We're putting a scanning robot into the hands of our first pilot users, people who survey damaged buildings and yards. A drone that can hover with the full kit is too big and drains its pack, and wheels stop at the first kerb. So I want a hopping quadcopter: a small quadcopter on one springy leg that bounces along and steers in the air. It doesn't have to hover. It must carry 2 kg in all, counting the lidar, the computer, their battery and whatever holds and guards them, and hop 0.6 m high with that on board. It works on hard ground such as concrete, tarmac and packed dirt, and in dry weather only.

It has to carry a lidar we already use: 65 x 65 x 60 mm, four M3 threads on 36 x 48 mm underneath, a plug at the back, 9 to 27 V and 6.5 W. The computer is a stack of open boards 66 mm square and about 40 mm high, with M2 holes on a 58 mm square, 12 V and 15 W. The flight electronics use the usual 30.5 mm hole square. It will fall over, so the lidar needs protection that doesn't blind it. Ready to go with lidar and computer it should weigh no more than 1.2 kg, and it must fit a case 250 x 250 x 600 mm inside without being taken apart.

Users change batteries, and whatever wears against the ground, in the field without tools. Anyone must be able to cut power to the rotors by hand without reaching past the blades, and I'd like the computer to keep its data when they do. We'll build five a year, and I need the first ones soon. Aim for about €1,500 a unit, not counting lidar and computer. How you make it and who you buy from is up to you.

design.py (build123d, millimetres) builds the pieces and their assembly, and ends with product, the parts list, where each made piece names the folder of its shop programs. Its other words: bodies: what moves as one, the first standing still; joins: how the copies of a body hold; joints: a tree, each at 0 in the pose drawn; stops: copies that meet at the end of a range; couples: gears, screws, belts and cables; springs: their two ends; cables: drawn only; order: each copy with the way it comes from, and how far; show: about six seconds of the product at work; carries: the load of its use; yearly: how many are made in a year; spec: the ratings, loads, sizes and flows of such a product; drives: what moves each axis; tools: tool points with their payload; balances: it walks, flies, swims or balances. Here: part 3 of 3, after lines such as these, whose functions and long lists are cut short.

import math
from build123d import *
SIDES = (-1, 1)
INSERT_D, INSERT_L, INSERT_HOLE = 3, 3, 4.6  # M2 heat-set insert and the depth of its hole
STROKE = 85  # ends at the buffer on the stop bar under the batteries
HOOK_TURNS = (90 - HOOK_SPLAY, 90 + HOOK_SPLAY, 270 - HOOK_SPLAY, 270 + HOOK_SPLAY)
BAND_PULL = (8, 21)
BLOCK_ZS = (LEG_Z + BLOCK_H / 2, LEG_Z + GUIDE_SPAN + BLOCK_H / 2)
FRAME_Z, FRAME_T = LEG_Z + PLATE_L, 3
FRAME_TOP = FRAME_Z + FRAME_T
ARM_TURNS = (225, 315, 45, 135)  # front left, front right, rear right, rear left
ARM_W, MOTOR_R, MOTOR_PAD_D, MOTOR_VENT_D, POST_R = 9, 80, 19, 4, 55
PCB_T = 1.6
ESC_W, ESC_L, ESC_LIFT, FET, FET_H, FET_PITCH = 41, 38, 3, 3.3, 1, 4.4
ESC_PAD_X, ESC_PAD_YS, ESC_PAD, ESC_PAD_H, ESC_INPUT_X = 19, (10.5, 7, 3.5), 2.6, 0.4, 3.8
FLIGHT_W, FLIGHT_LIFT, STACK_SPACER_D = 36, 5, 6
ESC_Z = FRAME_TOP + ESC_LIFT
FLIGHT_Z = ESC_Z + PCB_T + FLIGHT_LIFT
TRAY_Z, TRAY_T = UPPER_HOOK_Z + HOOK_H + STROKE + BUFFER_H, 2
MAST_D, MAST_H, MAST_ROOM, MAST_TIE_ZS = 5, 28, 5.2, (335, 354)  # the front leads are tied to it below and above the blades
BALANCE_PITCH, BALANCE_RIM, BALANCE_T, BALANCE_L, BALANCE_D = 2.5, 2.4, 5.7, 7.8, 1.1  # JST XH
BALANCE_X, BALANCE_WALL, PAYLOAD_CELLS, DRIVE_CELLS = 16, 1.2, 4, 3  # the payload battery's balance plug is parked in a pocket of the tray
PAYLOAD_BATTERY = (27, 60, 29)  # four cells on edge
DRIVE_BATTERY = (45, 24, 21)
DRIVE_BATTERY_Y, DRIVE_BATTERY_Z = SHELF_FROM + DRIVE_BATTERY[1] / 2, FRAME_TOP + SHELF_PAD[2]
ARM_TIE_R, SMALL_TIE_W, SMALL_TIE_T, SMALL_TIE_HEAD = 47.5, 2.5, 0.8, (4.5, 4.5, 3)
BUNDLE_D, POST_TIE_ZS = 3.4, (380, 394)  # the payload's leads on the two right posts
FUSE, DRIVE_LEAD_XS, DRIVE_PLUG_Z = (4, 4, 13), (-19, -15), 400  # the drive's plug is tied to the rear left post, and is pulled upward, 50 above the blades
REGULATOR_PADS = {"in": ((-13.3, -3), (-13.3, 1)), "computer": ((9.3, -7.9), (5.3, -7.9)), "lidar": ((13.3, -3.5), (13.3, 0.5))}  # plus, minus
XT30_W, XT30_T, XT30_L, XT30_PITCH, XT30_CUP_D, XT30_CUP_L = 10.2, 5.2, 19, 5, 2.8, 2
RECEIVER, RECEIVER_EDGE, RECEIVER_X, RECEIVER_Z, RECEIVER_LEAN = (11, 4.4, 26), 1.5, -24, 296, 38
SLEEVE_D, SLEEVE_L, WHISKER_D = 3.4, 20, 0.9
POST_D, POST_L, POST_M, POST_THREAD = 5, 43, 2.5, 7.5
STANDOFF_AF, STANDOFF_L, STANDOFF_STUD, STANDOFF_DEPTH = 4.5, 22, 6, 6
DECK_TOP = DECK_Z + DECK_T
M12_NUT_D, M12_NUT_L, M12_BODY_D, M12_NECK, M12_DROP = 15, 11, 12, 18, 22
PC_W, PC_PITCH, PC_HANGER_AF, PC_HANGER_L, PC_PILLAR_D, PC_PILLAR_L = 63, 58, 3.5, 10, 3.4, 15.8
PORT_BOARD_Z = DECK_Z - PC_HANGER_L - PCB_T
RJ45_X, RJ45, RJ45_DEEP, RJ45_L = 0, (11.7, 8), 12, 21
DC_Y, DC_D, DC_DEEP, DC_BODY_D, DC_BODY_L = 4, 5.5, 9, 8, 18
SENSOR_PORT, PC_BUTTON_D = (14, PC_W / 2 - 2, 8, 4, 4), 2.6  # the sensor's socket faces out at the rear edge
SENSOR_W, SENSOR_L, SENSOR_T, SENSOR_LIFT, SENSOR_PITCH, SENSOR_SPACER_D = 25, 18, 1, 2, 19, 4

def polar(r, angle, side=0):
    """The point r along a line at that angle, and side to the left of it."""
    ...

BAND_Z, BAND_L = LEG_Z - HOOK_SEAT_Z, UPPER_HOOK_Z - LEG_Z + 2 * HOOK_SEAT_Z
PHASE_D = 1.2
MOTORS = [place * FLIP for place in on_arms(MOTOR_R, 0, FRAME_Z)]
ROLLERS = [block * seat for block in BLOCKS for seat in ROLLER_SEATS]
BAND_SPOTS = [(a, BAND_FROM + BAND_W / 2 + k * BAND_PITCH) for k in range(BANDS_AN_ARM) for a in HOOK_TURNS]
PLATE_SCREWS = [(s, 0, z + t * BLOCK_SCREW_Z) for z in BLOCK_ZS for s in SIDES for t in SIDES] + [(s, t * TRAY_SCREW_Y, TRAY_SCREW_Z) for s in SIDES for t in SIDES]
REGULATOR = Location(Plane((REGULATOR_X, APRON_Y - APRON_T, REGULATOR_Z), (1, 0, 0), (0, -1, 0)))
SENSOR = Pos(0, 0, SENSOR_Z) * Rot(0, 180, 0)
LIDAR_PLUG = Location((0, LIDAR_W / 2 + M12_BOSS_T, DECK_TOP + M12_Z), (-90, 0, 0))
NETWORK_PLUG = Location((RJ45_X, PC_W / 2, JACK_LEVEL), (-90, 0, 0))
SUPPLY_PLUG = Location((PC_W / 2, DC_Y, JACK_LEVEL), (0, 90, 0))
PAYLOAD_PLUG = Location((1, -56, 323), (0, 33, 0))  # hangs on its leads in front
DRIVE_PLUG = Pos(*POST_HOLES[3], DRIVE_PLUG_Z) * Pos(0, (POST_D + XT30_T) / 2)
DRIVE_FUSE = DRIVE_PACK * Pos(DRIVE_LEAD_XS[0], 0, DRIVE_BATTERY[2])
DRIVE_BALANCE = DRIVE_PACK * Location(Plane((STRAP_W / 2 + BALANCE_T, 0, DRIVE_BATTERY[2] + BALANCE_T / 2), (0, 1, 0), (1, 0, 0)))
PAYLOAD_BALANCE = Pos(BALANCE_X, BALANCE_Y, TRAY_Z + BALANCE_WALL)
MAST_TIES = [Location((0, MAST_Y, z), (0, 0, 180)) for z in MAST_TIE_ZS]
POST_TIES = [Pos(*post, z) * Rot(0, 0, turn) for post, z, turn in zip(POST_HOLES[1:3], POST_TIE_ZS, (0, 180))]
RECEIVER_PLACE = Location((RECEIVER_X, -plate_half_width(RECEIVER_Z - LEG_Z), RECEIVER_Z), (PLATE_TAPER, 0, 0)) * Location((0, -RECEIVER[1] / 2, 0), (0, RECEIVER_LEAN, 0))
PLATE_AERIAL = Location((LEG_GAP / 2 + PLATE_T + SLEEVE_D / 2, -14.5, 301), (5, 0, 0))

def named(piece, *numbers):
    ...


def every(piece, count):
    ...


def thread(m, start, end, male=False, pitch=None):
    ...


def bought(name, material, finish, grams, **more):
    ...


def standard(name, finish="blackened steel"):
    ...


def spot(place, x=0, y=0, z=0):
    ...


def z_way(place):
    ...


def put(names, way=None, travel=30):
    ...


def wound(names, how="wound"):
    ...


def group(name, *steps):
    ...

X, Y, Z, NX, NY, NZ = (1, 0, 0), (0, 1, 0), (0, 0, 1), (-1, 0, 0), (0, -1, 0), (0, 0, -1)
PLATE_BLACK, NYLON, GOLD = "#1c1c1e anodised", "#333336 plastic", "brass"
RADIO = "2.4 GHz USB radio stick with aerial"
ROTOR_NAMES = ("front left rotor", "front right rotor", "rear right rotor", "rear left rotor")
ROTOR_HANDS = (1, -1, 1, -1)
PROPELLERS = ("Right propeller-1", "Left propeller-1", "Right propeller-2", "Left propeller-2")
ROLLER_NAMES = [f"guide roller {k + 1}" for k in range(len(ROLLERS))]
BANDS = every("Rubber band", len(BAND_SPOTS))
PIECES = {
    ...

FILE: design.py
    "USB elbow": bought("USB type A angle adapter", "PVC", "black plastic", 6),
    "Radio stick": bought(RADIO, "steel", "nickel", 2),
    "Radio board": bought(RADIO, "FR4", "#2a2c28 plastic", 1.5),
    "Radio shield": bought(RADIO, "steel", "#8d877a paint", 0.6),
    "Radio module": bought(RADIO, "steel", "#d9d7d4 paint", 0.9),
    "Radio aerial nut": bought(RADIO, "brass", "gold", 1.5),
    "Radio aerial": bought(RADIO, "TPE", "black plastic", 1.5),
    "Brass standoff": bought("male-female hexagon standoff M2.5 x 22 + 6, 4.5 across flats, brass", "brass", "brass", 3.2, threads=[
        thread(POST_M, (0, 0, 0), (0, 0, -STANDOFF_STUD), male=True), thread(POST_M, (0, 0, STANDOFF_L), (0, 0, STANDOFF_L - STANDOFF_DEPTH))]),
    "Computer hanger": bought("hexagon standoff M2 x 10, female-female, 3.5 across flats, brass", "brass", "brass", 0.65, threads=[thread(2, (0, 0, 0), (0, 0, PC_HANGER_L))]),
    "Stack spacer": bought("round spacer M3 x 3, bore 3.2, outside 6, nylon", "pa66", "black plastic", 0.07),
    "Stack damper": bought("silicone stack damper M3 x 5, outside 6", "silicone", "#8fa0c8 rubber", 0.12),
    "Sensor spacer": bought("round spacer M2 x 2, bore 2.2, outside 4, nylon", "pa66", "black plastic", 0.03),
    **{name: standard(f"INSERT M2x{INSERT_L}", "brass") for name in ("Hook insert", "Plate insert", "Regulator insert")},
    "Regulator screw": standard("ISO4762 M2x5"),
    **{name: standard("ISO4762 M2x8") for name in ("Plate screw", "Motor screw", "Propeller screw", "Hoop screw", "Bracket bolt")},
    "Hook screw": standard("ISO4762 M2x12"),
    "Hook bolt": standard("ISO4762 M2x20"),
    "Frame screw": standard("ISO4762 M2.5x12"),
    "Frame nut": standard("ISO4032 M2.5", "steel"),
    "Hoop bracket screw": standard("ISO4762 M2x6", GOLD),
    "Computer screw": standard("ISO4762 M2x25"),
    "Post screw": standard("ISO4762 M2.5x8", GOLD),
    "Deck screw": standard("ISO4762 M2.5x6", GOLD),
    "Stack screw": standard("ISO10642 M3x20"),
    "Lidar screw": standard("ISO7380 M3x6"),
    "Hanger screw": standard("ISO10642 M2x6"),
    "Sensor screw": standard("ISO10642 M2x8"),
    **{name: standard("ISO4032 M2", "steel") for name in ("Hook nut", "Bracket nut", "Sensor nut")},
    "Stack nut": standard("ISO10511 M3", "steel"),
}


def guide_steps(block):
    """Inserts, rollers and pins of one bearing block (0 or 1)."""
    n = 4 * block
    steps = [put(f"Bearing block-{block + 1}"), put(named("Plate insert", n + 1, n + 2), NX, 10), put(named("Plate insert", n + 3, n + 4), X, 10)]
    for k, (roller_way, pin_way) in enumerate(((Z, Y), (Z, NY), (NY, NX), (Y, X)), n + 1):
        steps += [put([f"Roller inner ring-{k}", f"Roller outer ring-{k}"], roller_way, 12), put(f"Roller pin-{k}", pin_way, 30)]
    return steps


def motor_steps(k):
    unit = [f"Motor {part}-{k}" for part in ("base", "stator", "magnet ring", "bell")] + named("Motor bearing", 2 * k - 1, 2 * k)
    return [put(unit, NZ), put(f"Rotor guard-{k}", Z, 10), put(named("Motor screw", *range(4 * k - 3, 4 * k + 1)), Z, 10)]


ORDER = [
    group("lower guide", *guide_steps(0), put(every("Hook insert", 2), NZ, 10), put("Lower hook-1", NZ, 10), put(every("Hook screw", 2), NZ, 15)),
    group("upper guide", *guide_steps(1)),
    group("slider", put("Rod cap-1"), put("Rebound pad-1", NZ, 10), put("Rod-1", NZ, 20), put("Upper hook-1", Z, 15), put("Hook nut-1", NX, 10), put("Hook bolt-1", X, 25)),
    group("tray", put("Battery tray-1"), put(named("Plate insert", 9, 10), NX, 10), put(named("Plate insert", 11, 12), X, 10), put(every("Regulator insert", 2), NY, 10),
          put("Stop bar-1", X, 45), put("Buffer-1", NZ, 10), put("Regulator board-1", NY, 10), put(every("Regulator screw", 2), NY, 10)),
    group("quadcopter", put("Frame-1"), *[step for k in (1, 2, 3, 4) for step in motor_steps(k)], put(every("Stack screw", 4), NZ), put(every("Stack spacer", 4), Z),
          put(["Speed controller-1", "Input capacitor-1"], Z), put(every("Stack damper", 4), Z), put("Flight board-1", Z), put(every("Stack nut", 4), Z, 10),
          wound(every("Arm tie", 4), "tied"), put(every("Post", 4), Z, 10), put(every("Post screw", 4), NZ, 15), put(every("Brass standoff", 4), Z, 15), put(every("Grip pad", 2), NZ, 10), put("Shelf pad-1", Z, 10)),
    group("payload", put("Deck-1"), put(every("Hoop bracket", 4), Z, 10), put(every("Hoop bracket screw", 4), NZ, 10),
          put(every("Computer hanger", 4), NZ, 10), put(every("Hanger screw", 4), Z, 10),
          put(every("Sensor screw", 2), Z, 15), put(every("Sensor spacer", 2), NZ, 15), put("Sensor board-1", NZ, 15), put(every("Sensor nut", 2), NZ, 15),
          put(["Lidar housing-1", "Lidar dome-1"], Z, 10), put(every("Lidar screw", 4), NZ, 15),
          put(["Computer port board-1", "Computer main board-1", "Computer cooler-1", "Computer blower-1", *every("Computer pillar", 4)], NZ), put(every("Computer screw", 4), NZ, 45),
          put("Lidar plug-1", Y, 15), put("Network plug-1", Y, 20), put("Supply plug-1", X, 15),
          put("USB elbow-1", NY, 20), put([f"Radio {part}-1" for part in ("stick", "board", "shield", "module", "aerial nut", "aerial")], NZ, 12)),
    put("Side plate-1"), put("@lower guide", X), put("@upper guide", X), put(named("Plate screw", 1, 2, 5, 6), NX, 15),
    put("Side plate-2", X), put(named("Plate screw", 3, 4, 7, 8), X, 15),
    put("@slider", Z, 360), put("Foot core-1", NZ), put("Foot-1", NZ),
    put("@tray", NY, 70), put(named("Plate screw", 9, 10), NX, 15), put(named("Plate screw", 11, 12), X, 15),
    put(named("Leg bracket", 1, 3), NY, 15), put(named("Leg bracket", 2, 4), Y, 15), put(every("Frame nut", 4), NZ, 10),
    put(named("Bracket nut", 1, 2), X, 10), put(named("Bracket nut", 3, 4), NX, 10), put(named("Bracket bolt", 1, 2), NX, 15), put(named("Bracket bolt", 3, 4), X, 15),
    put("@quadcopter", Z, 40), put(every("Frame screw", 4), Z, 80),
    *[wound(BANDS[k:k + len(HOOK_TURNS)][half::2]) for k in range(0, len(BANDS), len(HOOK_TURNS)) for half in (0, 1)],
    put("@payload", Z, 70), put(every("Deck screw", 4), Z, 15), put("Lower hoop-1", Z, 80), put("Upper hoop-1", Z, 80),
    *[put(f"Hoop screw-{k}", [round(v, 3) for v in (*polar(1, a - 90), 0)], 15) for k, a in enumerate(ARM_TURNS, 1)],
    put("Receiver-1", NY, 8), put("Flight aerial-1", X, 10), put("Battery plug-2", Y), wound(["Plug tie-1", *every("Post tie", 2), *every("Mast tie", 2)], "tied"),
    put("Payload battery-1", Y, 70), wound("Leg tie-1", "tied"), put("Payload balance plug-1", Z, 8),
    group("payload lead", put("Battery plug-1"), put("Battery socket-1", z_way(PAYLOAD_PLUG), 10)), put("@payload lead", NY),
    group("fused pack", put("Drive battery-1"), put("Drive fuse-1", Z, 10), put("Drive balance plug-1", Z, 10)), put("@fused pack", Y, 40), wound("Battery strap-1", "threaded"),
    put(list(PROPELLERS), NZ, 10), put(every("Propeller screw", 8), NZ, 12), group("pack plug", put("Battery socket-2"), wound("Pull tie-1", "tied")), put("@pack plug", Z, 8),
]


def lead(d, finish, start, end, *points):
    """A cable on the airframe through points; it leaves heading start and arrives heading end."""
    p = [Vector(*point) for point in points]
    ways = [Vector(*start), *((b - a).normalized() + (c - b).normalized() for a, b, c in zip(p, p[1:], p[2:])), Vector(*end)]
    return {"d": d, "finish": finish, "through": [["airframe", [round(v, 2) for v in point], [round(v, 3) for v in way.normalized()]] for point, way in zip(p, ways)]}


def phase_wire(arm, k):
    """From a pad of the controller, under the arm's tie, past the post, and in a loop down into the motor's base."""
    sx, sy = (math.copysign(1, v) for v in polar(1, arm))
    on_arm = [(ARM_TIE_R - 4, -0.4 - 1.3 * k, 0.8), (ARM_TIE_R, -0.8 - 1.3 * k, 0.7), (POST_R, -3.8 - 1.3 * k, 3.5), (63, -8 - 1.3 * k, 8 - k), (68.5 + k / 2, -12.5 - k, 2)]
    points = [(ESC_PAD_X, ESC_PAD_YS[k], ESC_Z + PCB_T + ESC_PAD_H + PHASE_D / 2), (26 + k, 16 - 1.5 * k, FRAME_TOP + 3.5), *((*polar(r, 45, t), FRAME_TOP + z) for r, t, z in on_arm),
              *((*polar(MOTOR_R - d + 0.9 * (k - 1), 45, -d - 0.9 * (k - 1)), FRAME_Z - z) for d, z in ((8.3, 1.1), (4.6, 1.6)))]
    return lead(PHASE_D, BLACK, (sx, 0.4 * sy, 0), (0, sy, 0), *((sx * x, sy * y, z) for x, y, z in points))


def pad(name, pole):
    return spot(REGULATOR, *REGULATOR_PADS[name][pole], PCB_T + 0.9)


def cup(plug, pole, end):
    """The solder cup for plus (0) or minus (1) at one end (1 or -1) of a battery plug."""
    return spot(plug, (0.5 - pole) * XT30_PITCH, 0, end * (XT30_L / 2 + XT30_CUP_L))


def cores(cells):
    """Each core of a balance lead: its offset across the plug, and its colour."""
    return [((k - cells / 2) * BALANCE_PITCH, BLACK if k else RED) for k in range(cells + 1)]


def alongside(points, side, across, over=0):
    """The way of one wire in a bundle that runs through points without twisting."""
    p, side, way = [Vector(*point) for point in points], Vector(*side), []
    for before, here, after in zip(p[:1] + p, p, p[1:] + p[-1:]):
        ahead = (after - before).normalized()
        side = (side - ahead * side.dot(ahead)).normalized()
        way.append(tuple(here + side * across + ahead.cross(side) * over))
    return way


RED, BLACK, WHITE = "#c42a20 rubber", "black rubber", "#dedede rubber"
POLES = ((0, RED, 1), (1, BLACK, -1))
PLUG_WAY = z_way(PAYLOAD_PLUG)
BOOT = spot(LIDAR_PLUG, 0, M12_DROP, M12_NECK - 0.5)
SUPPLY_BOOT = spot(SUPPLY_PLUG, DC_BODY_L - DC_BODY_D / 2, 0, 5.5)
FLIGHT_TOP = FLIGHT_Z + PCB_T
SUPPLY_D, SUPPLY_HALF = 1.3, 0.7
TIED = [[spot(place, 0, (POST_D + BUNDLE_D) / 2, s * SMALL_TIE_W / 2) for s in SIDES] for place in POST_TIES]
MASTED, MASTED_FRONT = ([spot(place, 0, MAST_D / 2 + out, s * SMALL_TIE_W / 2) for place in MAST_TIES for s in SIDES] for out in (BUNDLE_D / 2, MAST_ROOM - 0.9))
PACK_TOP, PACK_END = DRIVE_BATTERY_Z + DRIVE_BATTERY[2], DRIVE_BATTERY[0] / 2
SENSOR_PLUG = (SENSOR_PORT[0], PC_W / 2, PORT_BOARD_Z + PCB_T + SENSOR_PORT[4] / 2)
# Both payload pairs cross the blades' plane on the tray's mast, 11 clear of the tips, and go on to the front right post, so that the rear stays open for the batteries.
TRUNK = [(10, -50.5, 297), (1.5, -51, 299), (-2, -51, 308), (-1, -50.8, 318), (0, -48.3, 327), *MASTED, (1.5, -43.7, 362), (8, -38.5, 367.8), (18, -35.5, 370), (30.5, -34.7, 370.5), (36.7, -34.7, 373), *TIED[0], (39, -32.5, 386), (39, -26.5, 389), (39, -15, 386.5)]
ON_TO_LIDAR = [(41, 0, 382), (39.5, 26, 384.5), (39, 32.5, 387.5), *TIED[1], (36.5, 35, 401), (26, 41, 408), (9, 51, 412.5)]

# Drive rail: 3S battery, 11.1 V -> fuse 30 A -> XT30 plug on the rear left post (pulling it stops the drives) -> speed controller, 45 A a channel, set to draw 30 A in all, with its capacitor.
#   Each motor (2.7 A from the rail at full thrust, 12 A in its windings while it reverses): three phase wires from its channel; no brake or encoder, the controller senses the back voltage.
#   Flight board (11.1 V, 0.2 A): flat eight-core lead from the controller, which also carries the four reversible throttle signals; its aerial lies on the right plate.
#     It watches the rail and disarms at 9.6 V, for this pack has no protection board of its own.
#   Receiver (5 V, 50 mA): three-core lead from the flight board; the pilot's switch, or loss of the link, disarms the motors.
# Payload rail: protected 4S battery, 14.8 V -> front XT30 plug -> regulator board, fuse 3 A, 12 V 3 A, off under 12.9 V.
#   Computer (12 V, 1.3 A): a pair to the barrel plug. Lidar (12 V, 0.55 A): a pair to the M12 plug, and Ethernet from there to the computer.
#   Sensor board (3.3 V, 6 mA): flat four-core I2C lead, 50 long, to the computer's rear edge. Radio stick (5 V): USB; it links computer and flight board.
CABLES = [
    *[phase_wire(arm, k) for arm in ARM_TURNS for k in range(3)],
    lead(2.2, RED, Z, NZ, spot(DRIVE_FUSE, 0, 0, FUSE[2]), (-19.5, 46.5, 411.5), (-27.8, 45.3, 419.8), cup(DRIVE_PLUG, 0, 1)),
    lead(2.2, BLACK, Z, NZ, (DRIVE_LEAD_XS[1], DRIVE_BATTERY_Y, PACK_TOP), (-15.5, 47, 409), (-20, 46.5, 420), (-28.5, 45.5, 423), (-38, 44.5, 419.8), cup(DRIVE_PLUG, 1, 1)),
    *[lead(2.2, colour, NZ, NY, cup(DRIVE_PLUG, pole, -1), *way, (s * XT30_PITCH / 2, ESC_L / 2 - ESC_PAD, ESC_Z + PCB_T + ESC_PAD_H + 1.1)) for (pole, colour, s), way in zip(POLES, (
        ((-33.5, 40.5, 380), (-26, 33, 375), (-15, 32.3, 370.5), (-4, 32.3, 369.5), (2.5, 25, 370)), ((-40, 45, 379), (-33, 41, 372.5), (-26, 31.5, 370), (-17, 29.3, 369), (-8.5, 29.3, 369), (-2.5, 22.5, 370))))],
    *[lead(BALANCE_D, colour, X, NX, (PACK_END, DRIVE_BATTERY_Y + x, PACK_TOP - 6), (PACK_END + 4, DRIVE_BATTERY_Y + x, PACK_TOP - 1.5), spot(DRIVE_BALANCE, x, 0, BALANCE_L)) for x, colour in cores(DRIVE_CELLS)],
    *[lead(BALANCE_D, colour, NY, NZ, (9.2 + x / 2, -PAYLOAD_BATTERY[1] / 2, 338.5), spot(PAYLOAD_BALANCE, x, 0, BALANCE_L)) for x, colour in cores(PAYLOAD_CELLS)],
    lead(1.2, WHITE, NY, Y, (0, -ESC_L / 2 + 0.2, ESC_Z + PCB_T + 1), (0, -23, FLIGHT_Z + 0.4), (0, -FLIGHT_W / 2, FLIGHT_TOP + 3)),
    lead(1.8, WHITE, NY, (0, 0.5, -1), (3.5, -FLIGHT_W / 2, FLIGHT_TOP + 3), (3, -27, 379), (-0.5, -38, 374), (-1, -46, 364), *reversed(MASTED_FRONT), (-4, -49, 328), (-12, -45, 324), (-18.5, -34, 319), (-20, -25, 313), spot(RECEIVER_PLACE, -2.5, 0, RECEIVER[2] / 2)),
    *[lead(d, colour, way, way, *points) for d, colour, way, *points in (  # the receiver's two aerials: sleeve, then bare tip
        (SLEEVE_D, BLACK, (-0.4, 0, -1), spot(RECEIVER_PLACE, 2, 0, -RECEIVER[2] / 2), (-35.5, -17, 269)), (WHISKER_D, WHITE, (-0.4, 0, -1), (-35.5, -17, 269), (-42, -17, 250)),
        (SLEEVE_D, BLACK, (-0.3, 0, -1), spot(RECEIVER_PLACE, RECEIVER[0] / 2 + 1, 0, -3), (-24.5, -17.5, 275)), (WHISKER_D, WHITE, (0.1, 0, -1), (-24.5, -17.5, 275), (-21, -15.5, 256)))],
    lead(1, BLACK, X, NZ, (16, -7, FLIGHT_TOP + 0.7), (26, -7, 373), (31, -7, 362), (26.5, -10, 345), (24.5, -11.5, 320), spot(PLATE_AERIAL, 0, 0, SLEEVE_D / 2)),
    lead(WHISKER_D, WHITE, NZ, (-1, 0, -0.6), spot(PLATE_AERIAL, 0, 0, -SLEEVE_L), (24.2, -9, 274), (20.5, -5.5, 267.5), (13, -5, 262.5)),
    *[lead(2, colour, NY, [-v for v in PLUG_WAY], (3.8 + s * 1.1, -PAYLOAD_BATTERY[1] / 2, 337), (6.6 + s * 1.3, -41, 338.5 - s), (9 + s * 2, -50.5, 338.5 - s * 1.3), cup(PAYLOAD_PLUG, pole, 1)) for pole, colour, s in POLES],
    *[lead(1.6, colour, [-v for v in PLUG_WAY], (1, 0.1, 0.5), cup(PAYLOAD_PLUG, pole, -1), *alongside([(-10.5, -58, 304.5), (-14.5, -56, 299.5), (-16.5, -50.5, 299), (-14, -47, 305)], (1, 0, -0.6), s), pad("in", pole)) for pole, colour, s in POLES],
    *[lead(SUPPLY_D, colour, (-0.2, -0.3, -1), Z, pad("computer", pole), *alongside([*TRUNK, (37.5, -2, 386.5)], Z, -s * SUPPLY_HALF, -SUPPLY_HALF), (SUPPLY_BOOT[0] - s * SUPPLY_HALF, *SUPPLY_BOOT[1:])) for pole, colour, s in POLES],

    *[lead(SUPPLY_D, colour, (0.2, -0.5, -1), Z, pad("lidar", pole), (22 - s, -51.5, 302.5), (16 - s / 2, -52, 298.3 + s * 0.7), *alongside(TRUNK + ON_TO_LIDAR, Z, s * SUPPLY_HALF, SUPPLY_HALF), (BOOT[0] + 2.5, BOOT[1] + s * SUPPLY_HALF, BOOT[2])) for pole, colour, s in POLES],
    lead(3, BLACK, NZ, NY, (BOOT[0] - 1, *BOOT[1:]), (-0.7, 49.5, 411.5), spot(NETWORK_PLUG, 0, 0, RJ45_L - RJ45_DEEP)),
    lead(1.2, WHITE, Y, NY, spot(SENSOR, 0, SENSOR_L / 2 - 1, SENSOR_T + 1), (0.5, 22, 425), (2, 36, 424.5), (8, 42, 423), (13.5, 37.5, 421.5), SENSOR_PLUG),
]


def spin(turns):
    return {name: hand * turns * 360 for name, hand in zip(ROTOR_NAMES, ROTOR_HANDS)}


def fitted(steps):
    return [name for step in steps for name in (fitted(step["steps"]) if "group" in step else step["put"]) if not name.startswith("@")]


# The foot stays on the ground, and the airframe rides up and down on the rod.
LOWER_LEG = ["Rod-1", "Foot core-1", "Foot-1", "Rod cap-1", "Rebound pad-1", "Upper hook-1", "Hook bolt-1", "Hook nut-1"]
TURNING = {
    **{name: [f"Motor bell-{k}", f"Motor magnet ring-{k}", prop, *named("Propeller screw", 2 * k - 1, 2 * k)] for k, (name, prop) in enumerate(zip(ROTOR_NAMES, PROPELLERS), 1)},
    **{name: [f"Roller outer ring-{k}"] for k, name in enumerate(ROLLER_NAMES, 1)},
}
ELSEWHERE = set(LOWER_LEG).union(*TURNING.values())

# The hardest landing: the bands are at full stroke, and what they can't store strikes the buffer. That is 32 g for the 2 kg payload.
PAYLOAD_KG, LADEN_KG, BUFFER_LOAD = 2, 2.35, 400
LEG_LOAD = len(BANDS) * BAND_PULL[1] + BUFFER_LOAD

product = {
    "name": "Hopping quadcopter with spring leg and lidar payload",
    "yearly": 5,
    "balances": True,
    "pieces": PIECES,
    "bodies": {"lower leg": LOWER_LEG, "airframe": [name for name in fitted(ORDER) if name not in ELSEWHERE], **TURNING},
    "joins": [
        ["Foot core-1", "Rod-1", "glue"], ["Foot-1", "Foot core-1", "press"], ["Rebound pad-1", "Rod cap-1", "glue"], ["Stop bar-1", "Battery tray-1", "glue"], ["Drive fuse-1", "Drive battery-1", "solder"],
        *[[f"Roller pin-{k + 1}", f"Bearing block-{k // 4 + 1}", "press"] for k in range(len(ROLLERS))],
        # The inserts are melted in with a hot tip
        *[[f"Plate insert-{k + 1}", ("Bearing block-1", "Bearing block-2", "Battery tray-1")[k // 4], "press"] for k in range(len(PLATE_SCREWS))],
        *[[name, "Bearing block-1", "press"] for name in every("Hook insert", 2)],
        *[[name, "Battery tray-1", "press"] for name in every("Regulator insert", 2)],
        # Buffer and pads are self-adhesive, and aerial and receiver are taped on
        ["Buffer-1", "Stop bar-1", "glue"], ["Flight aerial-1", "Side plate-2", "glue"], ["Receiver-1", "Side plate-1", "glue"], *[[name, "Frame-1", "glue"] for name in (*every("Grip pad", 2), "Shelf pad-1")],
        # The strap closes by hook and loop and the leg tie by a pawl that lifts, so both open for a change of battery
        ["Battery strap-1", "Frame-1", "tie"], ["Battery strap-1", "Drive battery-1", "tie"],
        *[["Leg tie-1", name, "tie"] for name in ("Side plate-1", "Side plate-2", "Payload battery-1")],
        *[[name, "Frame-1", "tie"] for name in every("Arm tie", 4)], *[[name, "Battery tray-1", "tie"] for name in every("Mast tie", 2)],
        ["Plug tie-1", "Post-4", "tie"], ["Plug tie-1", "Battery plug-2", "tie"], ["Pull tie-1", "Battery socket-2", "glue"], ["Post tie-1", "Post-2", "tie"], ["Post tie-2", "Post-3", "tie"],
        # Spring fingers hold these plugs and a latch the network plug; all pull out by hand
        ["USB elbow-1", "Computer port board-1", "press"], ["Radio stick-1", "USB elbow-1", "press"],
        ["Network plug-1", "Computer main board-1", "press"], ["Supply plug-1", "Computer main board-1", "press"],
        *[[f"Battery socket-{k}", f"Battery plug-{k}", "press"] for k in (1, 2)],
    ],
    "joints": [
        {"name": "leg", "type": "slide", "on": "lower leg", "moves": "airframe", "at": [0, 0, BLOCK_ZS[0]], "axis": [0, 0, -1], "range": [0, STROKE]},
        *[{"name": name, "type": "hinge", "on": "airframe", "moves": name, "at": spot(place), "axis": [0, 0, 1]} for name, place in zip(ROTOR_NAMES, MOTORS)],
        *[{"name": name, "type": "hinge", "on": "airframe", "moves": name, "at": spot(place), "axis": z_way(place)} for name, place in zip(ROLLER_NAMES, ROLLERS)],
    ],
    "stops": [{"joint": "leg", "at": 0, "between": ["Rebound pad-1", "Bearing block-2"]}, {"joint": "leg", "at": STROKE, "between": ["Rod cap-1", "Buffer-1"]}],
    # Of each pair of rollers only the one that the rod leans on turns
    "couples": [{"follows": name, "drive": "leg", "between": [f"Roller outer ring-{k}", "Rod-1"], "friction": True} for k, name in enumerate(ROLLER_NAMES, 1)],
    "springs": [{"copy": name, "from": ["airframe", spot(Rot(0, 0, a), r, 0, BAND_Z)], "to": ["lower leg", spot(Rot(0, 0, a), r, 0, BAND_Z + BAND_L)]} for name, (a, r) in zip(BANDS, BAND_SPOTS)],
    # 3800 KV gives 2.5 mN m an ampere: 6 A for good and 12 A at peak; 20,000 rpm under the propeller.
    "drives": [{"joint": name, "by": [f"Motor stator-{k}", f"Motor magnet ring-{k}"], "rated": 0.015, "peak": 0.03, "speed": 120000, "brake": False} for k, name in enumerate(ROTOR_NAMES, 1)],
    "tools": [{"on": "Deck-1", "at": [0, 0, DECK_TOP], "payload_kg": PAYLOAD_KG}],
    "cables": CABLES,
    "order": ORDER,
    "show": [
        {"move": spin(-3), "seconds": 1.5, "steady": True},
        {"move": {"leg": STROKE}, "seconds": 0.8},
        {"move": {"leg": 0}, "seconds": 0.6},
        {"move": spin(2), "seconds": 1.7, "steady": True},
        {"move": {"leg": 0.65 * STROKE}, "seconds": 0.6},
        {"move": {"leg": 0, **spin(4)}, "seconds": 0.8},
    ],
    # It carries this while it hops; it cannot stand still on its one foot
    "carries": [{"on": ["Deck-1"], "newtons": 20}],
    "spec": {
        "grams": 1100,
        "size": [None, None, 507],
        "volts": 14.8,
        "mates": [["Frame-1", "holes 30.5"]],
        "loads": [{"on": "Deck-1", "newtons": round(LEG_LOAD * PAYLOAD_KG / LADEN_KG), "way": [0, 0, -1], "at": [0, 0, DECK_TOP]}, {"joint": "leg", "newtons": LEG_LOAD},
                  {"on": "Stop bar-1", "newtons": BUFFER_LOAD, "way": [0, 0, 1], "at": [0, 0, TRAY_Z]}],
    },
}
